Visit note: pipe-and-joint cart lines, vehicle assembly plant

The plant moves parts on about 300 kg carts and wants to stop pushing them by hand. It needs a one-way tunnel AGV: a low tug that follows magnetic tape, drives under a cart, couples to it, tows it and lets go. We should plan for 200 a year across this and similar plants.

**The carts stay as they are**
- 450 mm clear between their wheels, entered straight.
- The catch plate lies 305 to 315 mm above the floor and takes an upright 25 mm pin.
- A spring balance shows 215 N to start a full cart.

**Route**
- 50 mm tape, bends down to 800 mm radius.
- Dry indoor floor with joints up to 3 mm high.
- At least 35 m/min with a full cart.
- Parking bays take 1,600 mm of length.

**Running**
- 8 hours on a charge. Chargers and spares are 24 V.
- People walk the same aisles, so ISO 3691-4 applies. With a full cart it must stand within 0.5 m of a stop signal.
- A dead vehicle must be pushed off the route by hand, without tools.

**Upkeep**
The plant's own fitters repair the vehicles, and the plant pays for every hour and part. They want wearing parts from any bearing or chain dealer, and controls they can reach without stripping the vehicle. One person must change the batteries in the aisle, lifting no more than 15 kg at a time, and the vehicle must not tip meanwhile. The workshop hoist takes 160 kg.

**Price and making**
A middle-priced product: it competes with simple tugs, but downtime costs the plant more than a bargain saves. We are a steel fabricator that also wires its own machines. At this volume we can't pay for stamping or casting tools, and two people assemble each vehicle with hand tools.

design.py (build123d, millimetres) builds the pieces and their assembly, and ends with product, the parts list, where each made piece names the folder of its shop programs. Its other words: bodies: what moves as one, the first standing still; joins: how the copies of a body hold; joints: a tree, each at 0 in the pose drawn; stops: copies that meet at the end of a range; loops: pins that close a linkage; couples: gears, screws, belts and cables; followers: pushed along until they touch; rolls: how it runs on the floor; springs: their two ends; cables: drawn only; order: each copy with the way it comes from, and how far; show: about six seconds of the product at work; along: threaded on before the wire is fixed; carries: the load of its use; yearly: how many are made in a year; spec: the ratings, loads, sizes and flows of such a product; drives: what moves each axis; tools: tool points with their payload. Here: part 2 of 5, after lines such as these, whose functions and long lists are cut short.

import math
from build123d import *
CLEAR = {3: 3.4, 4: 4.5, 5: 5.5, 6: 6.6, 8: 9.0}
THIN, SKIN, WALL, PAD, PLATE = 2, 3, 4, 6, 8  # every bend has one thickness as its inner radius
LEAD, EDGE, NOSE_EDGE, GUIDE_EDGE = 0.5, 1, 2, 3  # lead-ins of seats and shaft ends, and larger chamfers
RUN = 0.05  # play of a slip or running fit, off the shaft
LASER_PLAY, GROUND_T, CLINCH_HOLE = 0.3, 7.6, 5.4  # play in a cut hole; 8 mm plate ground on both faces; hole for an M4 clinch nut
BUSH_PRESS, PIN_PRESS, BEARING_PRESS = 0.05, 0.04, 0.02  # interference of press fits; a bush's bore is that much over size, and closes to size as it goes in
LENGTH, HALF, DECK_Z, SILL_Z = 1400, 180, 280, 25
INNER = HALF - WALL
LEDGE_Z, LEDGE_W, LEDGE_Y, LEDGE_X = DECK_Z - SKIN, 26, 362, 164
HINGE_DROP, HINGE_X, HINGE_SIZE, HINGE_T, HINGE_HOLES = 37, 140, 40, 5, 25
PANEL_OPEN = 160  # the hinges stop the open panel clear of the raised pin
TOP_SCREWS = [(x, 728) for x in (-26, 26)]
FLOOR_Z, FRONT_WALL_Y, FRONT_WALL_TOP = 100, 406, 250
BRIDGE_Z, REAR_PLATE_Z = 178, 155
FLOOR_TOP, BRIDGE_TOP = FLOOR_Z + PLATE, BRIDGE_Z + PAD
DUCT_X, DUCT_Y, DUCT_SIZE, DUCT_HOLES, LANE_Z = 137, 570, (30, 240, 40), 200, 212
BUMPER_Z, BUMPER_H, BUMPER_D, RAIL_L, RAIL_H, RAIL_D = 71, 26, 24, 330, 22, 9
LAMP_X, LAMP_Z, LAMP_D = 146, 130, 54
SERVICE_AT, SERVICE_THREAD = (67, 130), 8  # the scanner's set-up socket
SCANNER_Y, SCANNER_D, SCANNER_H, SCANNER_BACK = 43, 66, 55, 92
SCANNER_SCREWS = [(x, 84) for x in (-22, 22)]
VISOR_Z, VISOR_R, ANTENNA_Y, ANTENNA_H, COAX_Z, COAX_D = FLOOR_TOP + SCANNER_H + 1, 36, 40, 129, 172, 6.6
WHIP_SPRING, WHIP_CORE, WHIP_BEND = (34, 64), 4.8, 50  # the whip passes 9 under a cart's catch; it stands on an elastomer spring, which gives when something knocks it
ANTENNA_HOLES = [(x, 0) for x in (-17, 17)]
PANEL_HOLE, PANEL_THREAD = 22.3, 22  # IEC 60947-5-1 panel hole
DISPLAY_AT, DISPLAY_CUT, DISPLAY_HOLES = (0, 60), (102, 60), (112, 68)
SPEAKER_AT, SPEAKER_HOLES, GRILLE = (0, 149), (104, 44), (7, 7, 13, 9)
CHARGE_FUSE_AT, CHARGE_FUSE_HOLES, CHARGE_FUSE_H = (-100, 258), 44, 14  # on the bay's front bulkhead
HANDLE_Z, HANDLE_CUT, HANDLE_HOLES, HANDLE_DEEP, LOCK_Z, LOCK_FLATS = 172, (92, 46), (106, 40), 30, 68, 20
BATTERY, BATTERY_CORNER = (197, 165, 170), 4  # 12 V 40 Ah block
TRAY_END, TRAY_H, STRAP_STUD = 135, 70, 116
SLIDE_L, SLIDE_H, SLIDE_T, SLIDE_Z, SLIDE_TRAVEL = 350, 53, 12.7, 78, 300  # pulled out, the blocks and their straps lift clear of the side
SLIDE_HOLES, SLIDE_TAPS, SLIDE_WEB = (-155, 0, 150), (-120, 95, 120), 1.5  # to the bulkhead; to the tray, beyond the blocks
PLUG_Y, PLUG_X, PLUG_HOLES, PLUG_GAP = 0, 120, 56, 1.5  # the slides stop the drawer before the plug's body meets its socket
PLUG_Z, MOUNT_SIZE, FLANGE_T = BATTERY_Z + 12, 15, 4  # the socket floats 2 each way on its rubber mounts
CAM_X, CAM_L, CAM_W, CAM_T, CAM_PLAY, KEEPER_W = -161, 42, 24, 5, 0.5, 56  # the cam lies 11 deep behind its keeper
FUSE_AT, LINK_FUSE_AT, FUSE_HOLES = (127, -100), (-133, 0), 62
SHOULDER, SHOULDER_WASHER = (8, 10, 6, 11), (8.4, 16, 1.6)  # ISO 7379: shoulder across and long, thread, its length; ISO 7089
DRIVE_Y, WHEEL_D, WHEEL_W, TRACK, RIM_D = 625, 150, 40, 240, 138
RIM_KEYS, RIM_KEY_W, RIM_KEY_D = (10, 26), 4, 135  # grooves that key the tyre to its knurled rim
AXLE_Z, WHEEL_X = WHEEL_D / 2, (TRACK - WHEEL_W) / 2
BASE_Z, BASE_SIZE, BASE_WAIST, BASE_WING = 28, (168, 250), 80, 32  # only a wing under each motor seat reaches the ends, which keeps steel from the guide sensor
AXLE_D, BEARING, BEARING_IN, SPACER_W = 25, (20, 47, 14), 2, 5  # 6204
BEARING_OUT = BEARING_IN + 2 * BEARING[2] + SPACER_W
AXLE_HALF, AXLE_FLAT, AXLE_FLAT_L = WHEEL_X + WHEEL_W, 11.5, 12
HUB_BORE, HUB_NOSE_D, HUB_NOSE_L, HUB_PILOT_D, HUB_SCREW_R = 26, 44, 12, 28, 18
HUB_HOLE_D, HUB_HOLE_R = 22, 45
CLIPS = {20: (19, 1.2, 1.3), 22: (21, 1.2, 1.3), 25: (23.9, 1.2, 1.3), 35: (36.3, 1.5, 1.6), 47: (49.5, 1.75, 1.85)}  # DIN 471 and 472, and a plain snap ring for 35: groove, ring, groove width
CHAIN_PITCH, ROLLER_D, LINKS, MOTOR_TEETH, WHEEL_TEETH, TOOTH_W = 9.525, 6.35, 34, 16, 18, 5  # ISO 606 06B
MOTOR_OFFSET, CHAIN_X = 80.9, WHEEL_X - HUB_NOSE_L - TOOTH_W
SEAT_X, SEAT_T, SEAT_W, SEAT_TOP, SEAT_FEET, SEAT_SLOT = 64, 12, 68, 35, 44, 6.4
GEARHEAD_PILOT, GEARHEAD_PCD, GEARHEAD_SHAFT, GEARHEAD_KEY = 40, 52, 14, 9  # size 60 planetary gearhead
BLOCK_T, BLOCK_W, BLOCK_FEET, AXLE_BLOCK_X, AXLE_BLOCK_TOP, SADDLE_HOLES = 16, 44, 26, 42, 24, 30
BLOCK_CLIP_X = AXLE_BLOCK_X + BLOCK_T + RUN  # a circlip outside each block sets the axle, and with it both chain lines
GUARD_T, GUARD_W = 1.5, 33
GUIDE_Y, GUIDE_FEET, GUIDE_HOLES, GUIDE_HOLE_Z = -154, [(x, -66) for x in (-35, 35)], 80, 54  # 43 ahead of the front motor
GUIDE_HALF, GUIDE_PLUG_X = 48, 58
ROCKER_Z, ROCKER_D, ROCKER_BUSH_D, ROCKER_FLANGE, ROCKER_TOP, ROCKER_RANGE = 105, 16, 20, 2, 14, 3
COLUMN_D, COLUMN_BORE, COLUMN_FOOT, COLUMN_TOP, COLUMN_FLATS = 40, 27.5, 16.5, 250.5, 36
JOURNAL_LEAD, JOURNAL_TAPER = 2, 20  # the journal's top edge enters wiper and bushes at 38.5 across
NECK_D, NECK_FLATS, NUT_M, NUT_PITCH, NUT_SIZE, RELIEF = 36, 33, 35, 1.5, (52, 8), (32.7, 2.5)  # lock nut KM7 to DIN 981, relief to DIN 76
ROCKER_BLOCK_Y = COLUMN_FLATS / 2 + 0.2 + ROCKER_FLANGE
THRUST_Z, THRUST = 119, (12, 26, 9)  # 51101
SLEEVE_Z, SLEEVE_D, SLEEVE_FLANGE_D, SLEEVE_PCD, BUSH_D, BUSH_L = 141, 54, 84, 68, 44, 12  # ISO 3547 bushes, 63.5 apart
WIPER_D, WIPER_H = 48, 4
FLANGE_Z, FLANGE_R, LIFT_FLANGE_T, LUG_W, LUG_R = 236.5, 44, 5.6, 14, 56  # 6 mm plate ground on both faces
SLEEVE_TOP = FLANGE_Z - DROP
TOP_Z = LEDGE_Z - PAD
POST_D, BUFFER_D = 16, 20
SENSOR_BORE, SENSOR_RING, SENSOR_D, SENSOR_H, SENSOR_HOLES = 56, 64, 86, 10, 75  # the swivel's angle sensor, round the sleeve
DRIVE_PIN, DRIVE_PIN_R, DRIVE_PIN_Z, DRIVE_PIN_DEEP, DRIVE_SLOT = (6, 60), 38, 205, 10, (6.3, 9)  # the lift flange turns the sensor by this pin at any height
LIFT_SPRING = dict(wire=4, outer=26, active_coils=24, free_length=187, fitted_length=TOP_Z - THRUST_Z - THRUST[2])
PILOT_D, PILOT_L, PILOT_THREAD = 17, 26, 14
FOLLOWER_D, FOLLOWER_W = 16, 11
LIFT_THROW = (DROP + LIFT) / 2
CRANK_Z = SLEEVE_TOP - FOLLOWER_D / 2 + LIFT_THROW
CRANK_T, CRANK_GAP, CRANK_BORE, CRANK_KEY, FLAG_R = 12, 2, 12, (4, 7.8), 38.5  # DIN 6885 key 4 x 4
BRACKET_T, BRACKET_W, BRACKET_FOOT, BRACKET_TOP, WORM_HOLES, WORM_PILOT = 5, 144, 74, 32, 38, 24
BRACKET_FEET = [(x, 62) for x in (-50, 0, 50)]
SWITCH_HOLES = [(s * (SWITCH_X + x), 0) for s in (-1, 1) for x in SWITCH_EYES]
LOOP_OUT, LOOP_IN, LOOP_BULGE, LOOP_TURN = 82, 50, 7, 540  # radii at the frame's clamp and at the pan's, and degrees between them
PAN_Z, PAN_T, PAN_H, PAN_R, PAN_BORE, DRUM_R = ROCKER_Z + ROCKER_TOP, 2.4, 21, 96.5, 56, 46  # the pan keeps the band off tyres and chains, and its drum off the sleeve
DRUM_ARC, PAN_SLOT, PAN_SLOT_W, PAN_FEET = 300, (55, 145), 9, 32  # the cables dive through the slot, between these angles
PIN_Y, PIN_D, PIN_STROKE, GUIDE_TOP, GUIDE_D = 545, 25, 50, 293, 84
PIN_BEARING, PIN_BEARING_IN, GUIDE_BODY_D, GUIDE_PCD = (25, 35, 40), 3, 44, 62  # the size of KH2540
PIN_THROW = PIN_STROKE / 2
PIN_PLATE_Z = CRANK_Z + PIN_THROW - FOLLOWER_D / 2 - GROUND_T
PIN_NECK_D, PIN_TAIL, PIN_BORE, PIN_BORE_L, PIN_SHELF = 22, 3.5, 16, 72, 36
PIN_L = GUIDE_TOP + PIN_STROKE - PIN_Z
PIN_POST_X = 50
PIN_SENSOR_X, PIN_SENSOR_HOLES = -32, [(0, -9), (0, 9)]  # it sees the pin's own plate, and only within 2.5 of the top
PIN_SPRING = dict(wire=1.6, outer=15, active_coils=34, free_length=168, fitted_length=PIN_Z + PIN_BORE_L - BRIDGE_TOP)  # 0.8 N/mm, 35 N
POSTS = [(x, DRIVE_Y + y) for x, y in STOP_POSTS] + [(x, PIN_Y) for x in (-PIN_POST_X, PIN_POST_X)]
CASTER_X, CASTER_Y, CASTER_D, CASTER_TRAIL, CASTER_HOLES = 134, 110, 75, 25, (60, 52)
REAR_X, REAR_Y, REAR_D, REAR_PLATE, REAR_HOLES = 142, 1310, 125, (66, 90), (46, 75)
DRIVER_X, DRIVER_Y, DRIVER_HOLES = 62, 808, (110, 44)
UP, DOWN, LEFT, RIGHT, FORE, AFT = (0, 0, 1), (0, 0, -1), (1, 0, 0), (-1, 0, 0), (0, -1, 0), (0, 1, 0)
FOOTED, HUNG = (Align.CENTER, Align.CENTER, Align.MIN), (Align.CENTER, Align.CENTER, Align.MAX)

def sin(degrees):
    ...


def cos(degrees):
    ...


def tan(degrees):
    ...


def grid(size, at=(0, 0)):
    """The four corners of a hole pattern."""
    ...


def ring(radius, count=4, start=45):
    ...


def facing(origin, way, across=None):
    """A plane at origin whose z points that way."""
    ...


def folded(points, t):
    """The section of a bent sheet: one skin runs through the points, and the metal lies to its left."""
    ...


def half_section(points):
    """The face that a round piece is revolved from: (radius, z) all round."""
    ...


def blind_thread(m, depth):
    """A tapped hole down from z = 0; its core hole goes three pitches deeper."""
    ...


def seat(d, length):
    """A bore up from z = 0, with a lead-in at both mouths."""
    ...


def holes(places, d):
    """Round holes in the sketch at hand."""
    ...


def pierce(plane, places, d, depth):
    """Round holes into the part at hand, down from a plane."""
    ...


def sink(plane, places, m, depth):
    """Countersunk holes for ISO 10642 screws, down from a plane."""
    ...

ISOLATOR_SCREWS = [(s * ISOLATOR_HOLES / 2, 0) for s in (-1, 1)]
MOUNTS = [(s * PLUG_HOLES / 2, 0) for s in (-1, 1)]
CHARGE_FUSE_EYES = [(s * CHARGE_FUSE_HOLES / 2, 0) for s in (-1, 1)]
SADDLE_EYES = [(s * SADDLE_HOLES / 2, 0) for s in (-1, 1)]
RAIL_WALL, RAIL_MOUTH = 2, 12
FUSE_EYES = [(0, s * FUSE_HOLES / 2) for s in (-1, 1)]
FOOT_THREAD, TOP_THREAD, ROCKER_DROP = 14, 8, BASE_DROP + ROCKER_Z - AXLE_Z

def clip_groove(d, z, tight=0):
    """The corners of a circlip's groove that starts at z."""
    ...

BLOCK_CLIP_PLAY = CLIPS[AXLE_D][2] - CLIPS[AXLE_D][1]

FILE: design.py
def make_axle():
    r, journal, shoulder = (AXLE_D - RUN) / 2, BEARING[0] / 2, WHEEL_X + BEARING_IN
    with BuildPart() as axle:
        revolve(half_section([(0, 0), (r, 0), *clip_groove(AXLE_D, BLOCK_CLIP_X - BLOCK_CLIP_PLAY, RUN), (r, shoulder - LEAD), (r - LEAD, shoulder), (journal, shoulder), *clip_groove(BEARING[0], WHEEL_X + BEARING_OUT),
                              (journal, AXLE_HALF - LEAD), (journal - LEAD, AXLE_HALF), (0, AXLE_HALF)]), Axis.Z)
        with Locations((0, AXLE_FLAT, AXLE_BLOCK_X + BLOCK_T / 2)):
            Box(AXLE_D, 5, AXLE_FLAT_L, align=(Align.CENTER, Align.MIN, Align.CENTER), mode=Mode.SUBTRACT)
        mirror(about=Plane.XY)
    return axle.part


HUB_RELIEF_D, HUB_RELIEF_Z = 41, BEARING_IN - 1  # clears the bearing's inner ring
RIM = [(RIM_D / 2, 0), *[p for z in RIM_KEYS for p in ((RIM_D / 2, z), (RIM_KEY_D / 2, z), (RIM_KEY_D / 2, z + RIM_KEY_W), (RIM_D / 2, z + RIM_KEY_W))], (RIM_D / 2, WHEEL_W)]


def make_wheel_hub():
    bore, pilot, back = (BEARING[1] - BEARING_PRESS) / 2, (HUB_PILOT_D - RUN) / 2, -HUB_NOSE_L - TOOTH_W
    with BuildPart() as hub:
        revolve(half_section([(HUB_BORE / 2, back), (pilot - LEAD, back), (pilot, back + LEAD), (pilot, -HUB_NOSE_L), (HUB_NOSE_D / 2, -HUB_NOSE_L), (HUB_NOSE_D / 2, 0), *RIM,
                              (bore + LEAD, WHEEL_W), (bore, WHEEL_W - LEAD), *clip_groove(BEARING[1], BEARING_OUT, BEARING_PRESS)[::-1], (bore, BEARING_IN),
                              (HUB_RELIEF_D / 2, BEARING_IN), (HUB_RELIEF_D / 2, HUB_RELIEF_Z), (HUB_BORE / 2, HUB_RELIEF_Z)]), Axis.Z)
        pierce(Plane.XY.offset(WHEEL_W), ring(HUB_HOLE_R, 6, 0), HUB_HOLE_D, WHEEL_W)
        with Locations(*[facing((x, y, -HUB_NOSE_L), DOWN) for x, y in ring(HUB_SCREW_R)]):
            add(blind_thread(4, TOP_THREAD), mode=Mode.SUBTRACT)
    return hub.part


def make_tyre():
    crown = 0.6
    with BuildPart() as tyre:
        revolve(half_section([(WHEEL_D / 2 - crown, 0), (WHEEL_D / 2, WHEEL_W / 2), (WHEEL_D / 2 - crown, WHEEL_W), *RIM[::-1]]), Axis.Z)
        fillet([e for e in tyre.edges().filter_by(GeomType.CIRCLE) if abs(e.radius - WHEEL_D / 2 + crown) < 0.01], 2)
    return tyre.part


SPACER_D = (BEARING[0] + 0.5, 26)


def make_bearing_spacer():
    with BuildPart() as spacer:
        Cylinder(SPACER_D[1] / 2, SPACER_W, align=FOOTED)
        Hole(SPACER_D[0] / 2)
    return spacer.part


def pitch_radius(teeth):
    return CHAIN_PITCH / 2 / sin(180 / teeth)


def toothed(teeth):
    """The outline of a 06B sprocket, with a roller's seat on +x."""
    rest, edges = ROLLER_D / 2 + 0.075, []
    seats = [Vector(*p) for p in ring(pitch_radius(teeth), teeth, 0)]
    for a, b, c in zip(seats[-1:] + seats[:-1], seats, seats[1:] + seats[:1]):
        back, on = (a - b).normalized(), (c - b).normalized()
        rising = [c - on.rotate(Axis.Z, turn) * (CHAIN_PITCH - rest) for turn in (0, 10, 20)]
        falling = [b + on.rotate(Axis.Z, -turn) * (CHAIN_PITCH - rest) for turn in (20, 10, 0)]
        edges += [Edge.make_three_point_arc(b + back * rest, b - b.normalized() * rest, rising[0]), Edge.make_three_point_arc(*rising), Edge.make_line(rising[-1], falling[0]), Edge.make_three_point_arc(*falling)]
    return Face(Wire(edges))


def make_chain_guard():
    far, top = -MOTOR_OFFSET - SEAT_W / 2 - 3 * GUARD_T, SEAT_TOP + GUARD_T
    with BuildPart() as guard:
        with BuildSketch():
            add(folded([(top, 0), (top, top), (far, top), (far, -30)], GUARD_T))
        extrude(amount=GUARD_W, dir=UP)
        pierce(facing((-MOTOR_OFFSET, top, SEAT_T / 2), AFT), [(-SEAT_FEET / 2, 0), (SEAT_FEET / 2, 0)], CLEAR[4], GUARD_T)
    return guard.part


PAN_SCREWS = grid((PAN_FEET, 2 * ROCKER_BLOCK_Y + BLOCK_T))


def make_loop_pan():
    def band(inside, outside, low, high):
        return half_section([(inside, low), (outside, low), (outside, high), (inside, high)])

    with BuildPart() as pan:
        revolve(half_section([(PAN_BORE / 2, 0), (PAN_R - LEAD, 0), (PAN_R, LEAD), (PAN_R, PAN_H), (PAN_R - PAN_T, PAN_H), (PAN_R - PAN_T, PAN_T), (PAN_BORE / 2, PAN_T)]), Axis.Z)
        revolve(band(DRUM_R - PAN_T, DRUM_R, PAN_T, PAN_H).rotate(Axis.Z, -DRUM_ARC / 2), Axis.Z, DRUM_ARC)
        revolve(band(DRUM_R, DRUM_R + PAN_SLOT_W, 0, PAN_T).rotate(Axis.Z, PAN_SLOT[0]), Axis.Z, PAN_SLOT[1] - PAN_SLOT[0], mode=Mode.SUBTRACT)
        pierce(Plane.XY.offset(PAN_T), PAN_SCREWS + [(-LOOP_IN, y) for y, _ in SADDLE_EYES], CLEAR[4], PAN_T)
    return pan.part


def make_sensor_bracket():
    with BuildPart() as bracket:
        with BuildSketch(Plane.YZ):
            add(folded([(GUIDE_Y, GUIDE_HOLE_Z + 14), (GUIDE_Y, BASE_Z - SKIN), (GUIDE_FEET[0][1] + 10, BASE_Z - SKIN)], SKIN))
        extrude(amount=GUIDE_HALF, both=True)
        pierce(Plane.XY.offset(BASE_Z), GUIDE_FEET, CLEAR[5], SKIN)
        pierce(Plane.XZ.offset(-GUIDE_Y), [(x, GUIDE_HOLE_Z) for x in (-GUIDE_HOLES / 2, GUIDE_HOLES / 2)], CLINCH_HOLE, SKIN)
    return bracket.part


# ======================================================================== Rocker, column, lift and tow pin

ROCKER_HALF, ROCKER_MIDDLE = ROCKER_BLOCK_Y + BLOCK_T, COLUMN_FLATS / 2 - 1


def make_rocker_pin():
    middle, journal, step = (ROCKER_D + PIN_PRESS) / 2, (ROCKER_D - RUN) / 2, ROCKER_MIDDLE
    with BuildPart() as pin:
        revolve(half_section([(0, 0), (middle, 0), (middle, step - LEAD), (journal, step), (journal, ROCKER_HALF - LEAD), (journal - LEAD, ROCKER_HALF), (0, ROCKER_HALF)]), Axis.Z)
        mirror(about=Plane.XY)
    return pin.part


# The column's heights, from the rocker's axis
NECK, HEAD, THRUST_SEAT, THRUST_DEEP, FOOT_FLAT = FLANGE_Z - ROCKER_Z, COLUMN_TOP - ROCKER_Z, THRUST_Z - ROCKER_Z, 4, 14
THRUST_POCKET, NECK_TOP = THRUST[1] + 0.5, NECK + LIFT_FLANGE_T - LEAD  # the neck ends short of the flange's face, so that the nut clamps the flange
JOURNAL_TOP, SHOULDER_D = NECK - JOURNAL_LEAD, COLUMN_D - RUN - 2 * JOURNAL_LEAD * tan(JOURNAL_TAPER)


def make_column():
    r, neck, thread, relief, bore = (COLUMN_D - RUN) / 2, NECK_D / 2, NUT_M / 2, RELIEF[0] / 2, COLUMN_BORE / 2
    with BuildPart() as column:
        revolve(half_section([(0, -COLUMN_FOOT), (r - EDGE, -COLUMN_FOOT), (r, EDGE - COLUMN_FOOT), (r, JOURNAL_TOP), (SHOULDER_D / 2, NECK), (neck, NECK), (neck, NECK_TOP),
                              (relief, NECK_TOP), (relief, NECK_TOP + RELIEF[1]), (thread, NECK_TOP + RELIEF[1]), (thread, HEAD - EDGE), (thread - EDGE, HEAD),
                              (bore, HEAD), (bore, THRUST_SEAT + THRUST_DEEP), (THRUST_POCKET / 2, THRUST_SEAT + THRUST_DEEP), (THRUST_POCKET / 2, THRUST_SEAT), (0, THRUST_SEAT)]), Axis.Z)
        with BuildSketch(Plane.YZ):
            for flats, low, high in ((COLUMN_FLATS, -COLUMN_FOOT, FOOT_FLAT), (NECK_FLATS, NECK, HEAD)):
                with Locations(*[(s * (flats / 2 + 2), (low + high) / 2) for s in (-1, 1)]):
                    Rectangle(4, high - low)
        extrude(amount=r, both=True, mode=Mode.SUBTRACT)
        with Locations(facing((0, -COLUMN_FLATS / 2, 0), AFT)):
            add(seat(ROCKER_D, COLUMN_FLATS), mode=Mode.SUBTRACT)
    return column.part


SLEEVE_LOW, SLEEVE_HIGH = SLEEVE_Z - BRIDGE_TOP, SLEEVE_TOP - BRIDGE_TOP
SENSOR_EYES = ring(SENSOR_HOLES / 2, 2, 0)


def make_sleeve():
    r, flange = SLEEVE_D / 2, SLEEVE_FLANGE_D / 2
    with BuildPart() as sleeve:
        revolve(half_section([(0, SLEEVE_LOW), (r - EDGE, SLEEVE_LOW), (r, SLEEVE_LOW + EDGE), (r, 0), (flange, 0), (flange, PLATE - LEAD), (flange - LEAD, PLATE), (r, PLATE), (r, SLEEVE_HIGH - EDGE), (r - EDGE, SLEEVE_HIGH), (0, SLEEVE_HIGH)]), Axis.Z)
        with Locations((0, 0, SLEEVE_LOW + WIPER_H)):
            add(seat(BUSH_D, SLEEVE_HIGH - SLEEVE_LOW - WIPER_H), mode=Mode.SUBTRACT)
        recess, floor = WIPER_D / 2, SLEEVE_LOW + WIPER_H
        revolve(half_section([(0, SLEEVE_LOW), (recess + LEAD, SLEEVE_LOW), (recess, SLEEVE_LOW + LEAD), (recess, floor), (0, floor)]), Axis.Z, mode=Mode.SUBTRACT)
        pierce(Plane.XY.offset(PLATE), ring(SLEEVE_PCD / 2), 6, PLATE)
        pierce(Plane.XY.offset(PLATE), SENSOR_EYES, 3, PLATE)
    return sleeve.part


def make_lift_flange():
    with BuildSketch() as socket:
        Circle((NECK_D + LASER_PLAY) / 2)
        Rectangle(COLUMN_D, NECK_FLATS + LASER_PLAY, mode=Mode.INTERSECT)
    with BuildPart() as flange:
        with BuildSketch() as outline:
            Circle(FLANGE_R)
            Rectangle(LUG_W, LUG_R, align=(Align.CENTER, Align.MAX))
            fillet(outline.vertices().filter_by(lambda v: v.Y < 0 and abs(v.X) < LUG_W), 1.5)
            add(socket.sketch, mode=Mode.SUBTRACT)
            with Locations((0, -DRIVE_PIN_R)):
                SlotOverall(*DRIVE_SLOT[::-1], rotation=90, mode=Mode.SUBTRACT)
        extrude(amount=LIFT_FLANGE_T)
    return flange.part


DRAW_L = 55  # threaded to the head: with the wheels on the floor, the draw screws catch by 5 before the lift spring is touched
POST_L, POST_THREADS = TOP_Z - BRIDGE_TOP, (FOOT_THREAD, DRAW_L - PAD + 2)


def make_post():
    with BuildPart() as post:
        Cylinder(POST_D / 2, POST_L, align=FOOTED)
        chamfer(post.edges().filter_by(GeomType.CIRCLE), LEAD)
        for end, depth in zip((facing((0, 0, 0), DOWN), Plane.XY.offset(POST_L)), POST_THREADS):
            with Locations(end):
                add(blind_thread(6, depth), mode=Mode.SUBTRACT)
    return post.part


def make_spring_pilot():
    with BuildPart() as pilot:
        Cylinder(PILOT_D / 2, PILOT_L, align=HUNG)
        chamfer(pilot.edges().sort_by(Axis.Z)[0], NOSE_EDGE)
        add(blind_thread(6, PILOT_THREAD), mode=Mode.SUBTRACT)
    return pilot.part


GUIDE_SCREWS = [(x, PIN_Y + y) for x, y in ring(GUIDE_PCD / 2)]
TOP_SINKS = POSTS + [(0, DRIVE_Y)]
PIN_SENSOR_SCREWS = [(PIN_SENSOR_X + x, PIN_Y + y) for x, y in PIN_SENSOR_HOLES]


def make_top_plate():
    front, waist, rear = PIN_Y - 38, DRIVE_Y + 35, TOP_SCREWS[0][1] + 12
    half = [(68, front), (68, waist), (40, waist + 28), (40, rear)]
    with BuildPart() as plate:
        with BuildSketch() as outline:
            Polygon(*half, *[(-x, y) for x, y in half[::-1]], align=None)
            fillet(outline.vertices(), 6)
            holes([(0, PIN_Y)], GUIDE_BODY_D + 0.4)
            holes(GUIDE_SCREWS, 5)
            holes(TOP_SCREWS, 4)
        extrude(amount=PAD)
        sink(Plane.XY.offset(PAD), TOP_SINKS, 6, PAD)
        sink(Plane.XY.offset(PAD), PIN_SENSOR_SCREWS, 3, PAD)
    return plate.part


def make_motor_bracket():
    """For both worm gearmotors; the origin is on the motor's axis, in the face toward the crank."""
    low = BRIDGE_TOP - CRANK_Z
    with BuildPart() as bracket:
        with BuildSketch(Plane.YZ):
            add(folded([(0, BRACKET_TOP), (0, low), (BRACKET_FOOT, low)], BRACKET_T))
        extrude(amount=BRACKET_W / 2, both=True)
        pierce(Plane.XY.offset(low + BRACKET_T), BRACKET_FEET, CLEAR[6], BRACKET_T)
        pierce(Plane.XZ, [(0, 0)], WORM_PILOT + 0.3, BRACKET_T)
        pierce(Plane.XZ, SWITCH_HOLES, 3, BRACKET_T)
        sink(Plane.XZ, grid((WORM_HOLES, WORM_HOLES)), 5, BRACKET_T)
    return bracket.part


CRANK_HUB_R = 16


def crank(throw):
    """The roller stands on +x; the flag for the end switches points to +y."""
    with BuildPart() as arm:
        with BuildSketch() as outline:
            Circle(CRANK_HUB_R)
            with Locations((throw / 2, 0)):
                SlotCenterToCenter(throw, 18)
            Rectangle(12, FLAG_R, align=(Align.CENTER, Align.MIN))
            fillet(outline.vertices().filter_by(lambda v: abs(math.hypot(v.X, v.Y) - CRANK_HUB_R) < 0.01 and abs(v.Y) > 1 or v.Y > FLAG_R - 1), 2)
            holes([(0, 0)], CRANK_BORE)
            holes([(throw, 0)], 6)
            Rectangle(CRANK_KEY[1], CRANK_KEY[0], align=(Align.MAX, Align.CENTER), mode=Mode.SUBTRACT)
        extrude(amount=CRANK_T)
        pierce(facing((-CRANK_HUB_R, 0, CRANK_T / 2), RIGHT), [(0, 0)], 4, CRANK_HUB_R - CRANK_KEY[1])
    return arm.part


def make_lift_crank():
    return crank(LIFT_THROW)


def make_pin_crank():
    return crank(PIN_THROW)


def make_tow_pin():
    r, neck, shoulder = (PIN_D - RUN) / 2, PIN_NECK_D / 2, PIN_TAIL + GROUND_T
    with BuildPart() as pin:
        revolve(half_section([(PIN_BORE / 2, 0), (neck - LEAD, 0), (neck, LEAD), *clip_groove(PIN_NECK_D, PIN_TAIL - CLIPS[PIN_NECK_D][2]), (neck, shoulder), (r, shoulder),
                              (r, PIN_L - NOSE_EDGE), (r - NOSE_EDGE, PIN_L), (0, PIN_L), (0, PIN_BORE_L), (PIN_BORE / 2, PIN_BORE_L)]), Axis.Z)
    return pin.part


def make_pin_plate():
    half = [(36, -PIN_SHELF), (36, -19), (PIN_POST_X + 8, -19), (PIN_POST_X + 8, 19)]
    with BuildPart() as plate:
        with BuildSketch() as outline:
            Polygon(*half, *[(-x, y) for x, y in half[::-1]], align=None)
            fillet(outline.vertices(), 3)
            holes([(0, 0)], PIN_NECK_D + LASER_PLAY)
            with Locations((-PIN_POST_X - 10, 0), (PIN_POST_X + 10, 0)):
                SlotCenterToCenter(21, POST_D + 0.6, mode=Mode.SUBTRACT)  # forks round the front posts
        extrude(amount=GROUND_T)
    return plate.part


GUIDE_LOW, GUIDE_HIGH, GUIDE_MOUTH, GUIDE_BORE = PIN_PLATE_Z + GROUND_T - LEDGE_Z, GUIDE_TOP - LEDGE_Z, PIN_D + 1, (10, 6)


def make_pin_guide():
    r, flange, bore, roof = GUIDE_BODY_D / 2, GUIDE_D / 2, (PIN_BEARING[1] - BEARING_PRESS) / 2, GUIDE_LOW + PIN_BEARING_IN + PIN_BEARING[2]
    groove = clip_groove(PIN_BEARING[1], GUIDE_LOW + PIN_BEARING_IN - CLIPS[PIN_BEARING[1]][2], BEARING_PRESS)
    with BuildPart() as guide:
        revolve(half_section([(bore + LEAD, GUIDE_LOW), (r - EDGE, GUIDE_LOW), (r, GUIDE_LOW + EDGE), (r, 0), (flange, 0), (flange, GUIDE_HIGH - GUIDE_EDGE), (flange - GUIDE_EDGE, GUIDE_HIGH),
                              (GUIDE_MOUTH / 2, GUIDE_HIGH), (GUIDE_MOUTH / 2, roof), (bore, roof), *groove[::-1], (bore, GUIDE_LOW + LEAD)]), Axis.Z)
        with Locations(*[(x, y, GUIDE_HIGH) for x, y in ring(GUIDE_PCD / 2)]):
            CounterBoreHole(CLEAR[5] / 2, GUIDE_BORE[0] / 2, GUIDE_BORE[1])
    return guide.part


def tube(bore, outside, length, edge=0):
    with BuildPart() as part:
        Cylinder(outside / 2, length, align=FOOTED)
        Hole(bore / 2)
        if edge:
            chamfer(part.edges().filter_by(GeomType.CIRCLE), edge)
    return part.part


def coil(spring):
    return tube(spring["outer"] - 2 * spring["wire"], spring["outer"], spring["fitted_length"])


def make_lift_spring():
    return coil(LIFT_SPRING)


def make_pin_spring():
    return coil(PIN_SPRING)


# ======================================================================== Standard parts

HEADS = {  # head across, head high, key
    "ISO4762": {3: (5.5, 3, 2.5), 4: (7, 4, 3), 5: (8.5, 5, 4), 6: (10, 6, 5), 8: (13, 8, 6)},
    "ISO7380": {3: (5.7, 1.65, 2), 4: (7.6, 2.2, 2.5), 5: (9.5, 2.75, 3), 6: (10.5, 3.3, 4)},
    "ISO10642": {3: (6.72, 1.86, 2), 4: (8.96, 2.48, 2.5), 5: (11.2, 3.1, 3), 6: (13.44, 3.72, 4)},
    "ISO4026": {4: (4, 0, 2), 5: (5, 0, 2.5), 8: (8, 0, 4)},
}


def screw(name):
    """A socket screw by its name, such as ISO4762 M6x20."""
    standard, size = name.split(" M")
    m, length = map(int, size.split("x"))
    across, high, key = HEADS[standard][m]
    r, edge = across / 2, 0.12 * m
    head = {"ISO4762": [(m / 2, 0), (r, 0), (r, 0.9 * high), (0.9 * r, high), (0, high)], "ISO7380": [(m / 2, 0), (r, 0), (r, 0.15 * high), (0.85 * r, 0.5 * high), (0.42 * r, high), (0, high)],
            "ISO10642": [(m / 2, -high), (r, 0), (0, 0)], "ISO4026": [(r, 0), (0, 0)]}[standard]
    with BuildPart() as part:
        revolve(half_section([(0, -length), (m / 2 - edge, -length), (m / 2, edge - length), *head]), Axis.Z)
        with BuildSketch(Plane.XY.offset(head[-1][1])):
            RegularPolygon(key / 2, 6, major_radius=False)
        extrude(amount=-0.55 * key, mode=Mode.SUBTRACT)
    return part.part


def hex_bolt(m, length, flats, high):
    """ISO 4017."""
    with BuildPart() as part:
        with BuildSketch():
            RegularPolygon(flats / 2, 6, major_radius=False)
        extrude(amount=high)
        Cylinder(m / 2, length, align=HUNG)
        chamfer(part.edges().sort_by(Axis.Z)[0], 0.1 * m)
    return part.part


def shoulder_screw():
    """ISO 7379; its shoulder stands on z = 0."""
    d, length, m, thread = SHOULDER
    with BuildPart() as part:
        revolve(half_section([(0, -thread), (m / 2 - LEAD, -thread), (m / 2, LEAD - thread), (m / 2, 0), (d / 2, 0), (d / 2, length), (6.5, length), (6.5, length + 5.5), (0, length + 5.5)]), Axis.Z)
        with BuildSketch(Plane.XY.offset(length + 5.5)):
            RegularPolygon(2, 6, major_radius=False)
        extrude(amount=-3.3, mode=Mode.SUBTRACT)
    return part.part


def column_nut():
    with BuildPart() as part:
        add(tube(NUT_M, *NUT_SIZE))
        with PolarLocations(NUT_SIZE[0] / 2, 4):
            Box(4, 5, NUT_SIZE[1], align=FOOTED, mode=Mode.SUBTRACT)
    return part.part


def dowel(d, length):
    r, edge = d / 2, 0.1 * d
    return round_part([(0, 0), (r - edge, 0), (r, edge), (r, length - edge), (r - edge, length), (0, length)])


def nut(m, flats, high):
    with BuildPart() as part:
        with BuildSketch():
            RegularPolygon(flats / 2, 6, major_radius=False)
            Circle(m / 2, mode=Mode.SUBTRACT)
        extrude(amount=high)
    return part.part


def lock_nut(m, flats, high, collar):
    """ISO 10511, with its nylon ring."""
    with BuildPart() as part:
        add(nut(m, flats, high))
        add(tube(m, flats - 0.5, collar))
    return part.part


def round_part(points):
    with BuildPart() as part:
        revolve(half_section(points), Axis.Z)
    return part.part


def stud(m, length):
    return round_part([(0, 0), (m / 2, 0), (m / 2, length - 0.5), (m / 2 - 0.5, length), (0, length)])


def clinch_nut():
    return round_part([(2, -0.9), (2.7, -0.9), (2.7, 0), (3.95, 0), (3.95, 2), (2, 2)])


def circlip(d, back):
    """DIN 471 on a shaft, or DIN 472 in a bore if back is negative."""
    groove, thickness, _ = CLIPS[d]
    with BuildPart() as part:
        with BuildSketch():
            inside, outside = sorted((groove / 2, groove / 2 + back))
            Circle(outside)
            Circle(inside, mode=Mode.SUBTRACT)
            with Locations(*[(groove / 2 + 0.85 * back, s * 3) for s in (-1, 1)]):
                Circle(2)
                Circle(0.9, mode=Mode.SUBTRACT)
            Rectangle(d, 2.2, align=(Align.MIN, Align.CENTER), mode=Mode.SUBTRACT)
        extrude(amount=thickness)
    return part.part


def snap_ring(d, back):
    """A ring without lugs, for a bore."""
    groove, thickness, _ = CLIPS[d]
    with BuildPart() as part:
        add(tube(groove - 2 * back, groove, thickness))
        Box(d, 8, 2 * thickness, align=(Align.MIN, Align.CENTER, Align.CENTER), mode=Mode.SUBTRACT)
    return part.part


def grommet(hole, bore, wall):
    r, lip = hole / 2, hole / 2 + 3
    return round_part([(bore / 2, -2), (r, -2), (r + 1.3, 0), (r, 0), (r, wall), (lip, wall), (lip, wall + 2), (bore / 2, wall + 2)])


def rocker_bush():
    bore, outside = (ROCKER_D + BUSH_PRESS) / 2, (ROCKER_BUSH_D + BUSH_PRESS) / 2
    return round_part([(bore, -ROCKER_FLANGE), (13, -ROCKER_FLANGE), (13, 0), (outside, 0), (outside, BLOCK_T), (bore, BLOCK_T)])


def column_wiper():
    r, lip = (WIPER_D + 0.2) / 2, COLUMN_D / 2 - 0.3
    return round_part([(lip, 0), (r, 0), (r, WIPER_H), (lip + 1.5, WIPER_H), (lip + 1.5, 2), (lip, 1)])


# ======================================================================== Bought units

MOTOR_L, MOTOR_PLUG, LIFT_MOTOR_L, PIN_MOTOR_L = 160, (0, 36, -114), 84, 58
RELEASE = facing((0, 31, -146), AFT, RIGHT)  # the boss of the brake's hand release


def drive_motor():
    """Gearhead, brushless motor and brake behind the flange at z = 0."""
    with BuildPart() as case:
        Cylinder(30, 62, align=HUNG)
        Cylinder((GEARHEAD_PILOT - RUN) / 2, 3, align=FOOTED)
        with BuildSketch(Plane.XY.offset(-62)) as stack:
            Rectangle(60, 60)
            chamfer(stack.vertices(), 6)
        extrude(amount=-66)
        with Locations((0, 0, -128)):
            Cylinder(28, MOTOR_L - 128, align=HUNG)
        with Locations(MOTOR_PLUG):
            Box(26, 12, 18)
        with Locations(RELEASE):
            Cylinder(9, 10, align=HUNG)
        pierce(RELEASE, [(0, 0)], 8.1, 14)
        pierce(RELEASE.offset(-10), [(0, 0)], 12.2, 4.1)
        pierce(Plane.XY.offset(3), [(0, 0)], GEARHEAD_SHAFT + 0.1, 23)
        pierce(Plane.XY, ring(GEARHEAD_PCD / 2, start=0), 5, 12)
    return case.part


def brake_lever():
    """Turned a quarter outward, into the arch, it holds the brake open without power."""
    with BuildPart() as lever:
        revolve(half_section([(0, -14), (6, -14), (6, -10.1), (4, -10.1), (4, 1), (0, 1)]), Axis.Z)
        with BuildSketch(Plane.XY.offset(0.5)):
            Circle(8)
            with Locations((22, 0)):
                SlotCenterToCenter(44, 10)
        extrude(amount=4)
    return lever.part


def keyed_shaft(d, start, end, key_w, key_top, key_from):
    with BuildPart() as shaft:
        with Locations((0, 0, start)):
            Cylinder(d / 2, end - start, align=FOOTED)
        with Locations((0, 0, key_from)):
            Box(key_top, key_w, end - key_from - 1, align=(Align.MAX, Align.CENTER, Align.MIN))
    return shaft.part


def wheel_sprocket():
    """A plate wheel; its teeth are bevelled to lead the chain on."""
    root, tip = pitch_radius(WHEEL_TEETH) - 1, pitch_radius(WHEEL_TEETH) + ROLLER_D
    with BuildPart() as sprocket:
        extrude(toothed(WHEEL_TEETH), TOOTH_W, dir=UP)
        revolve(half_section([(0, 0), (root, 0), (tip, 1.5), (tip, TOOTH_W - 1.5), (root, TOOTH_W), (0, TOOTH_W)]), Axis.Z, mode=Mode.INTERSECT)
        add(seat(HUB_PILOT_D, TOOTH_W), mode=Mode.SUBTRACT)
        pierce(Plane.XY.offset(TOOTH_W), ring(HUB_SCREW_R), CLEAR[4], TOOTH_W)
    return sprocket.part


def motor_sprocket():
    with BuildPart() as sprocket:
        extrude(toothed(MOTOR_TEETH).rotate(Axis.Z, 180), TOOTH_W, dir=UP)
        Cylinder(16, TOOTH_W + 10, align=FOOTED)
        Hole(GEARHEAD_SHAFT / 2)
        Box(GEARHEAD_KEY + 0.3, 5, 40, align=(Align.MAX, Align.CENTER, Align.CENTER), mode=Mode.SUBTRACT)
        pierce(facing((-16, 0, TOOTH_W + 5), RIGHT), [(0, 0)], 5, 8)
    return sprocket.part


def roller_places():
    """The chain's rollers, round the wheel's sprocket at the origin and the motor's on -x."""
    big, small = pitch_radius(WHEEL_TEETH), pitch_radius(MOTOR_TEETH)
    leaves = 90 + math.degrees(math.asin((big - small) / MOTOR_OFFSET))
    half = []
    for k in range(LINKS // 2 + 1):
        on_big, on_small = k * 360 / WHEEL_TEETH, 180 - (LINKS // 2 - k) * 360 / MOTOR_TEETH
        if on_big <= leaves:
            half.append((big * cos(on_big), big * sin(on_big)))
        elif on_small >= leaves:
            half.append((small * cos(on_small) - MOTOR_OFFSET, small * sin(on_small)))
        else:
            run = (k - leaves * WHEEL_TEETH / 360) * CHAIN_PITCH
            half.append((big * cos(leaves) - run * sin(leaves), big * sin(leaves) + run * cos(leaves)))
    return half + [(x, -y) for x, y in half[-2:0:-1]]

def chain():
    places = roller_places()
    with BuildPart() as part:
        with Locations(*places):
            Cylinder(ROLLER_D / 2, 5.72)
            Cylinder(1.64, 12.4)
        for first, inside in ((0, 2.86), (1, 4.2)):
            with BuildSketch(Plane.XY.offset(inside), Plane.XY.offset(-inside - 1.2)):
                for a, b in list(zip(places, places[1:] + places[:1]))[first::2]:
                    SlotCenterPoint(((a[0] + b[0]) / 2, (a[1] + b[1]) / 2), b, 8.2)
            extrude(amount=1.2, dir=UP)
    return part.part


def worm_motor(length):
    """The gearbox stands behind its face at z = 0; the motor points to +x."""
    with BuildPart() as case:
        with BuildSketch():
            with Locations((4, 0)):
                RectangleRounded(68, 60, 8)
        extrude(amount=-46)
        Cylinder(WORM_PILOT / 2, BRACKET_T - 1, align=FOOTED)
        with Locations(facing((38, 8, -24), LEFT)):
            Cylinder(21, length, align=FOOTED)
        pierce(Plane.XY.offset(BRACKET_T), [(0, 0)], CRANK_BORE + 0.1, 35)
        pierce(Plane.XY, grid((WORM_HOLES, WORM_HOLES)), 5, 10)
    return case.part


def follower_stud():
    return round_part([(0, -CRANK_T + 1), (3, -CRANK_T + 1), (3, 0), (6, 0), (6, 0.5), (4, 0.5), (4, FOLLOWER_W + 0.7), (6, FOLLOWER_W + 0.7), (6, FOLLOWER_W + 1.3), (0, FOLLOWER_W + 1.3)])


def follower_roller():
    return round_part([(4.03, 0.6), (FOLLOWER_D / 2, 0.6), (FOLLOWER_D / 2, FOLLOWER_W + 0.6), (4.03, FOLLOWER_W + 0.6)])


def casing(size, radius=2, tapped=(), m=4, through=(), d=4.5, hung=False):
    """A plain housing on z = 0, or under it, with holes from that face."""
    with BuildPart() as part:
        with BuildSketch():
            RectangleRounded(size[0], size[1], radius)
            if through:
                holes(through, d)
        extrude(amount=-size[2] if hung else size[2])
        if tapped:
            pierce(Plane.XY if hung else facing((0, 0, 0), DOWN), tapped, m, 8)
    return part.part


def floor_reader(size, tapped):
    with BuildPart() as part:
        add(casing(size, 4, tapped, hung=True))
        Cylinder(6, 10, align=FOOTED)
    return part.part


def guide_sensor():
    with BuildPart() as part:
        add(casing((160, 44, 17), through=[(x, 7) for x in (-GUIDE_HOLES / 2, GUIDE_HOLES / 2)]))
        with Locations((GUIDE_PLUG_X, 7)):
            Cylinder(6, 10, align=HUNG)
    return part.part


SENSOR_SINK, SENSOR_ARM = 3.2, DRIVE_PIN_Z + DRIVE_PIN_DEEP - BRIDGE_TOP - PLATE


def swivel_sensor():
    """The stator; its bearing isn't drawn"""
    r = SENSOR_RING / 2
    with BuildPart() as part:
        revolve(half_section([(r, 0), (SENSOR_D / 2, 0), (SENSOR_D / 2, SENSOR_H), (r, SENSOR_H), (r, 7), (r + 1.5, 7), (r + 1.5, 3), (r, 3)]), Axis.Z)
        with Locations(*[(x, y, SENSOR_H) for x, y in SENSOR_EYES]):
            CounterBoreHole(CLEAR[3] / 2, 3, SENSOR_SINK)
    return part.part


def swivel_rotor():
    """A ring with a driver, which points to -y."""
    bore, r, top = SENSOR_BORE / 2, SENSOR_RING / 2 - RUN, SENSOR_H + 2
    with BuildPart() as part:
        revolve(half_section([(bore, 0.5), (r, 0.5), (r, 3 + RUN), (r + 1.5, 3 + RUN), (r + 1.5, 7 - RUN), (r, 7 - RUN), (r, top), (bore, top)]), Axis.Z)
        with Locations((0, -bore, SENSOR_H + 0.5)):
            Box(12, SENSOR_D / 2 - bore + 1, SENSOR_ARM - SENSOR_H - 0.5, align=(Align.CENTER, Align.MAX, Align.MIN))
        pierce(Plane.XY.offset(SENSOR_ARM), [(0, -DRIVE_PIN_R)], DRIVE_PIN[0] + RUN, DRIVE_PIN_DEEP)
    return part.part


def caster_plate():
    with BuildPart() as part:
        with Locations((0, 0, FLOOR_Z)):
            add(casing((80, 72, 3), 6, through=grid(CASTER_HOLES), d=CLEAR[8], hung=True))
        revolve(half_section([(0, 84), (9, 84), (9, 86.9), (6, 86.9), (6, 93), (26, 93), (26, FLOOR_Z - 3), (0, FLOOR_Z - 3)]), Axis.Z)
    return part.part


def fork_legs(gap, top, front, rear, trail, d):
    """Two legs and the axle bolt."""
    with BuildPart() as part:
        with BuildSketch(Plane.YZ.offset(gap / 2), Plane.YZ.offset(-gap / 2 - 3)):
            Polygon((front, top), (trail - 11, d / 2 - 6), (trail - 5, d / 2 - 12), (trail + 7, d / 2 - 12), (trail + 12, d / 2 - 5), (rear, top), align=None)
        extrude(amount=3, dir=LEFT)
        with Locations(facing((0, trail, d / 2), LEFT)):
            Cylinder(5, gap)
        with BuildSketch(facing((gap / 2 + 3, trail, d / 2), LEFT), facing((-gap / 2 - 3, trail, d / 2), RIGHT)):
            RegularPolygon(7.5, 6)
        extrude(amount=5)
    return part.part


def caster_fork():
    with BuildPart() as part:
        revolve(half_section([(6.05, 87), (28, 87), (28, 92.9), (6.05, 92.9)]), Axis.Z)
        add(fork_legs(31, 87, -20, 20, CASTER_TRAIL, CASTER_D))
    return part.part


def rear_fork():
    with BuildPart() as part:
        with Locations((0, 0, REAR_PLATE_Z)):
            add(casing((*REAR_PLATE, 3), 6, through=grid(REAR_HOLES), d=CLEAR[8], hung=True))
        add(fork_legs(39, REAR_PLATE_Z - 3, -28, 28, 0, REAR_D))
    return part.part


def castor_wheel(d, width, hub):
    half = [(5.05, hub / 2), (11, hub / 2), (13, width / 4), (d / 2 - 11, width / 4), (d / 2 - 9, width / 2), (d / 2 - 3, width / 2), (d / 2, width / 2 - 3)]
    return round_part(half + [(r, -z) for r, z in half[::-1]])


def panel_device(head, depth=34, barrel=PANEL_THREAD):
    """A device whose threaded barrel goes through the panel at z = 0; head is its outline in front."""
    return round_part([(0, -depth), (barrel / 2 - 2, -depth), (barrel / 2 - 2, -14), (barrel / 2, -14), (barrel / 2, 0), *head])


def push_button():
    return panel_device([(14.5, 0), (14.5, 5), (13, 7), (11.5, 7), (11.5, 9), (10, 10), (0, 10)])


def stop_button():
    return panel_device([(14.5, 0), (14.5, 8), (10, 10), (10, 17), (20, 19), (20, 27), (17, 31), (9, 33), (0, 33.5)], 44)


def key_switch():
    with BuildPart() as part:
        add(panel_device([(24, 0), (24, 8), (21, 12), (16, 12), (15, 9), (0, 9)]))
        with Locations((0, 0, 9)):
            Box(3, 12, 8, mode=Mode.SUBTRACT)
    return part.part


def battery_gauge():
    with BuildPart() as part:
        add(panel_device([(0, 0)], 28))
        add(casing((46, 30, 6), 8))
        with Locations((0, 0, 6)):
            Box(32, 14, 1.5, mode=Mode.SUBTRACT)
    return part.part


def head_lamp():
    r = LAMP_D / 2
    return panel_device([(r, 0), (r, 4), (r - 2, 6), (r - 5, 6), (r - 6, 5), (r - 11, 8), (r - 19, 10), (0, 10.5)], 24)


def service_socket():
    r = SERVICE_THREAD / 2
    return round_part([(0, -14), (r, -14), (r, 0), (6, 0), (6, 2), (r + 0.5, 2), (r + 0.5, 6), (r - 1, 6), (r - 1, 1), (0, 1)])


def display():
    with BuildPart() as part:
        add(casing((122, 78, 7), 3))
        with Locations((0, 0, 7)):
            Box(98, 56, 1.6, mode=Mode.SUBTRACT)
        add(casing((DISPLAY_CUT[0] - 1, DISPLAY_CUT[1] - 1, 24), hung=True))
        pierce(facing((0, 0, 0), DOWN), grid(DISPLAY_HOLES), 3, 5.5)
    return part.part


def speaker():
    with BuildPart() as part:
        add(casing((116, 60, 3), 6, through=grid(SPEAKER_HOLES), hung=True))
        with BuildSketch(Plane.XY.offset(-3)):
            SlotOverall(90, 54)
        with BuildSketch(Plane.XY.offset(-16)):
            SlotOverall(44, 36)
        loft()
        with Locations((0, 0, -16)):
            Cylinder(18, 12, align=HUNG)
    return part.part


def scanner():
    r = SCANNER_D / 2
    with BuildPart() as part:
        revolve(half_section([(0, 0), (r - 2, 0), (r, 2), (r, 28), (r - 1.5, 29), (r - 1.5, SCANNER_H - 1), (r - 2.5, SCANNER_H), (0, SCANNER_H)]), Axis.Z)
        with Locations((0, 12, 0)):
            Box(SCANNER_D, SCANNER_BACK - SCANNER_Y - 12, SCANNER_H, align=(Align.CENTER, Align.MIN, Align.MIN))
        pierce(facing((0, 0, 0), DOWN, RIGHT), [(x, y - SCANNER_Y) for x, y in SCANNER_SCREWS], 4, 10)
    return part.part


def antenna():
    foot = WHIP_SPRING[0]
    with BuildPart() as part:
        revolve(half_section([(0, 0), (27, 0), (27, 7), (24, 11), (10, 14), (7, 26), (4, foot), (WHIP_CORE / 2, foot), (WHIP_CORE / 2, foot + 5), (0, foot + 5)]), Axis.Z)
        pierce(facing((0, 0, 0), DOWN), ANTENNA_HOLES, 3, 8)
    return part.part


def antenna_whip():
    foot = WHIP_SPRING[1]
    return round_part([(0, foot - 5), (WHIP_CORE / 2, foot - 5), (WHIP_CORE / 2, foot), (3.8, foot), (3.5, ANTENNA_H - 46), (5, ANTENNA_H - 44), (5, ANTENNA_H - 32), (3, ANTENNA_H - 30), (3, ANTENNA_H - 12), (4, ANTENNA_H - 11), (4, ANTENNA_H - 2), (2, ANTENNA_H), (0, ANTENNA_H)])


def hinge_leaf(side):
    """The hood's leaf (1) has the outer knuckles, the pin and the stop, the panel's (-1) the middle knuckle."""
    knuckle, middle, axis = 4.5, 16, facing((0, 0, HINGE_T), LEFT)
    with BuildPart() as part:
        with Locations((0, side * HINGE_SIZE / 4, 0)):
            add(casing((HINGE_SIZE, HINGE_SIZE / 2 - 0.2, HINGE_T), 3))
        with Locations(axis):
            if side > 0:
                Cylinder(knuckle, HINGE_SIZE)
                Cylinder(knuckle + 0.45, middle + 0.2, mode=Mode.SUBTRACT)
                Cylinder(2, HINGE_SIZE)
            else:
                Cylinder(knuckle + 0.3, HINGE_SIZE, mode=Mode.SUBTRACT)
                Cylinder(knuckle + 0.35, middle)
                Cylinder(2.03, middle, mode=Mode.SUBTRACT)
        if side > 0:
            with BuildSketch(Plane.YZ):
                Polygon((5.2, 0), (10, 0), *[(y, HINGE_T + y * tan(180 - PANEL_OPEN)) for y in (10, 5.2)], align=None)
            extrude(amount=6, both=True)
        sink(Plane.XY.offset(HINGE_T), [p for p in grid((HINGE_HOLES, HINGE_HOLES)) if p[1] * side > 0], 4, HINGE_T)
    return part.part


def safety_edge():
    """A rubber profile, drawn solid; its T foot slides into the rail."""
    foot, r = RAIL_D - RAIL_WALL, BUMPER_H / 2
    with BuildPart() as part:
        with Locations((0, 0, RAIL_D)):
            Box(2 * HALF - 4, BUMPER_H, BUMPER_D - RAIL_D, align=FOOTED)
        fillet(part.edges().filter_by(Axis.Z), r - 1)
        fillet(part.edges().group_by(Axis.Z)[-1], r - 3)
        with Locations((0, 0, foot - 2.4)):
            Box(RAIL_L, RAIL_H - 2 * RAIL_WALL + 0.2, 2.4, align=FOOTED)
        with Locations((0, 0, foot)):
            Box(RAIL_L, RAIL_MOUTH, RAIL_WALL, align=FOOTED)
    return part.part


def door_handle():
    """Fingers go in under the bar through 26, and have 22 behind it."""
    with BuildPart() as part:
        add(casing((118, 62, 2), 4, through=grid(HANDLE_HOLES)))
        add(casing((HANDLE_CUT[0] - 1, HANDLE_CUT[1] - 1, HANDLE_DEEP), 3, hung=True))
        with Locations((0, 0, 2)):
            Box(86, 40, HANDLE_DEEP + 1, align=HUNG, mode=Mode.SUBTRACT)
        with Locations(facing((0, 10, -3), LEFT)):
            Cylinder(4, 86)
    return part.part


SLIDE_END, SLIDE_LUG, SLIDE_LOW = SLIDE_L / 2 - 4, 10, 5.2  # the closed stop, the lugs that meet when it is out, and the inner member's back


def slide_member(half, end):
    """A section that is symmetric about y = 0, from the door's end along x; z stands off the bulkhead."""
    with BuildPart() as part:
        with BuildSketch(Plane.YZ.offset(-SLIDE_L / 2)):
            Polygon(*half, *[(-y, z) for y, z in half[::-1]], align=None)
        extrude(amount=end + SLIDE_L / 2, dir=LEFT)
    return part.part


def slide_outer():  # its balls and middle member aren't drawn
    with BuildPart() as part:
        add(slide_member([(SLIDE_H / 2, 0), (SLIDE_H / 2, 11), (18, 11), (18, 9.8), (21.1, 9.8), (21.1, SLIDE_LOW + 0.2), (18, SLIDE_LOW + 0.2), (18, SLIDE_WEB)], SLIDE_L / 2))
        with Locations((SLIDE_END, 0, 0)):
            Box(SLIDE_L / 2 - SLIDE_END, SLIDE_H, 11, align=(Align.MIN, Align.CENTER, Align.MIN))
        with Locations(*[(SLIDE_END - SLIDE_LUG - SLIDE_TRAVEL, y, 0) for y in (-13, 13)]):
            Box(SLIDE_LUG, 10, SLIDE_LOW - 0.1, align=(Align.MAX, Align.CENTER, Align.MIN))
        pierce(Plane.XY.offset(SLIDE_WEB), [(x, 0) for x in SLIDE_HOLES], CLEAR[5], SLIDE_WEB)
    return part.part


def slide_inner():
    with BuildPart() as part:
        add(slide_member([(21, SLIDE_LOW), (21, 9), (15, 9), (15, SLIDE_T)], SLIDE_END))
        with Locations(*[(SLIDE_END, y, SLIDE_LOW) for y in (-13, 13)]):
            Box(SLIDE_LUG, 8, 3, align=(Align.MAX, Align.CENTER, Align.MAX))
        pierce(Plane.XY.offset(SLIDE_T), [(x, 0) for x in SLIDE_HOLES], 11, SLIDE_T)
        pierce(Plane.XY.offset(SLIDE_T), [(x, 0) for x in SLIDE_TAPS], 5, SLIDE_T)
    return part.part


LOCK_L = CAM_X + HALF


def lock_housing():
    with BuildPart() as part:
        revolve(half_section([(6.05, 0.1 - LOCK_L + 2), (PANEL_THREAD / 2, 0.1 - LOCK_L + 2), (PANEL_THREAD / 2, 0), (15, 0), (13.5, 4), (9, 4), (9, 0), (6.05, 0)]), Axis.Z)
        with Locations(*[(s * (LOCK_FLATS / 2 + 1), 0) for s in (-1, 1)]):
            Box(2, PANEL_THREAD, LOCK_L, align=HUNG, mode=Mode.SUBTRACT)
    return part.part


def lock_plug():
    with BuildPart() as part:
        revolve(half_section([(0, -LOCK_L), (8, -LOCK_L), (8, 2 - LOCK_L), (6, 2 - LOCK_L), (6, 0.1), (8.5, 0.1), (8.5, 4), (0, 4)]), Axis.Z)
        with Locations((0, 0, -LOCK_L)):
            Box(8, 8, CAM_T - 0.5, align=HUNG)
        with Locations((0, 0, 4)):
            Box(2, 12, 5, mode=Mode.SUBTRACT)
        pierce(facing((0, 0, -LOCK_L - CAM_T), DOWN), [(0, 0)], 5, 15)
    return part.part


TERMINALS, POLE_H, LUG_T, LUG_L = [(-78, 57), (78, 57)], 8, 1.5, 21  # minus, plus
BOOT_R = 10.5


def battery():
    with BuildPart() as part:
        Box(*BATTERY, align=FOOTED)
        fillet(part.edges(), BATTERY_CORNER)
        with Locations(*[(x, y, BATTERY[2]) for x, y in TERMINALS]):
            Cylinder(8, POLE_H, align=FOOTED)
        pierce(Plane.XY.offset(BATTERY[2] + POLE_H), TERMINALS, 6, 10)
    return part.part


def ring_lug():
    """Its barrel points to +x."""
    with BuildPart() as part:
        with BuildSketch():
            SlotCenterPoint((2, 0), (4, 0), 12)
            holes([(0, 0)], 6.4)
        extrude(amount=LUG_T)
        with Locations(facing((9, 0, 2), LEFT)):
            Cylinder(3.5, LUG_L - 9, align=FOOTED)
    return part.part


def pole_boot():
    """Grips the pole and covers its screw; the tail covers the lug's barrel."""
    tail = LUG_L + 3
    with BuildPart() as part:
        with Locations((0, 0, -POLE_H)):
            Cylinder(BOOT_R, POLE_H + 10, align=FOOTED)
            Box(tail, 16, POLE_H + 8, align=(Align.MIN, Align.CENTER, Align.MIN))
            Cylinder(7.7, POLE_H + 8, align=FOOTED, mode=Mode.SUBTRACT)
            Box(tail, 12.4, POLE_H + 6, align=(Align.MIN, Align.CENTER, Align.MIN), mode=Mode.SUBTRACT)
    return part.part


def drawer_plug():
    with BuildPart() as part:
        add(casing((26, PLUG_HOLES + 16, 4), through=[(0, s * PLUG_HOLES / 2) for s in (-1, 1)], d=CLEAR[5]))
        Box(2 * (TRAY_END - PLUG_X) + 6, 38, 24, align=FOOTED)
        with Locations((TRAY_END - PLUG_X + 3, 0, 12)):
            Box(14, 30, 14, align=(Align.MIN, Align.CENTER, Align.CENTER))
        chamfer(part.edges().group_by(Axis.X)[-1], 2.5)  # draws the floating socket into line
    return part.part


def drawer_socket():
    """Its flange lies on z = 0, and its mouth faces +z."""
    deep = INNER - MOUNT_SIZE - TRAY_END - 3 - PLUG_GAP
    with BuildPart() as part:
        add(casing((PLUG_HOLES + 16, 24, FLANGE_T), through=MOUNTS))
        Box(38, 24, deep, align=FOOTED)
        with Locations((0, 0, deep)):
            Box(30.6, 14.6, 15, align=HUNG, mode=Mode.SUBTRACT)
        chamfer(part.faces().sort_by(Axis.Z)[-1].inner_wires()[0].edges(), 1.5)
    return part.part


def socket_mount():
    with BuildPart() as part:
        Cylinder(MOUNT_SIZE / 2, MOUNT_SIZE, align=FOOTED)
        pierce(Plane.XY.offset(MOUNT_SIZE), [(0, 0)], 4, 6)
        pierce(facing((0, 0, 0), DOWN), [(0, 0)], 4, 6)
    return part.part


def charge_fuse():
    with BuildPart() as part:
        add(casing((CHARGE_FUSE_HOLES + 10, 16, 3), through=CHARGE_FUSE_EYES))
        add(casing((CHARGE_FUSE_HOLES - 12, 16, CHARGE_FUSE_H)))
    return part.part


def isolator():
    with BuildPart() as part:
        add(casing((48, 48, 36), 4, ISOLATOR_SCREWS, hung=True))
        pierce(Plane.XY, [(0, 0)], 9.1, 12)
        pierce(Plane.XY, [(0, 0)], 16.2, 3.2)
    return part.part


def isolator_spindle():
    with BuildPart() as part:
        revolve(half_section([(0, -11.9), (4.5, -11.9), (4.5, -3.1), (8, -3.1), (8, -0.1), (4.5, -0.1), (4.5, WALL + 1), (0, WALL + 1)]), Axis.Z)
        Box(6, 6, WALL + 7, align=FOOTED)
        pierce(Plane.XY.offset(WALL + 7), [(0, 0)], 3, 8)
    return part.part


def isolator_lever():
    with BuildPart() as part:
        with BuildSketch():
            Circle(12)
            with Locations((0, 4)):
                SlotOverall(68, 12, rotation=90)
            holes([(0, 0)], CLEAR[3])
        extrude(amount=8)
        Box(6.1, 6.1, 6, align=FOOTED, mode=Mode.SUBTRACT)
    return part.part


def motor_driver():
    with BuildPart() as part:
        add(casing((120, 76, 3), through=grid(DRIVER_HOLES)))
        Box(98, 76, 26, align=FOOTED)
        with Locations((0, 8, 26)), GridLocations(9, 0, 11, 1):
            Box(2, 56, 7, align=FOOTED)
    return part.part


def fuse_holder():
    with BuildPart() as part:
        add(casing((28, FUSE_HOLES + 12, 3), through=FUSE_EYES, d=CLEAR[5]))
        add(casing((28, 50, 24), 4))
    return part.part


def duct():
    """An open slotted wiring duct."""
    with BuildPart() as part:
        Box(*DUCT_SIZE, align=FOOTED)
        with Locations((0, 0, 1.5)):
            Box(DUCT_SIZE[0] - 3, *DUCT_SIZE[1:], align=FOOTED, mode=Mode.SUBTRACT)
        with Locations((0, 0, 10)), GridLocations(0, 40, 1, 5):
            Box(DUCT_SIZE[0], 12, DUCT_SIZE[2], align=FOOTED, mode=Mode.SUBTRACT)
        pierce(Plane.XY.offset(1.5), [(0, s * DUCT_HOLES / 2) for s in (-1, 1)], CLEAR[4], 1.5)
    return part.part
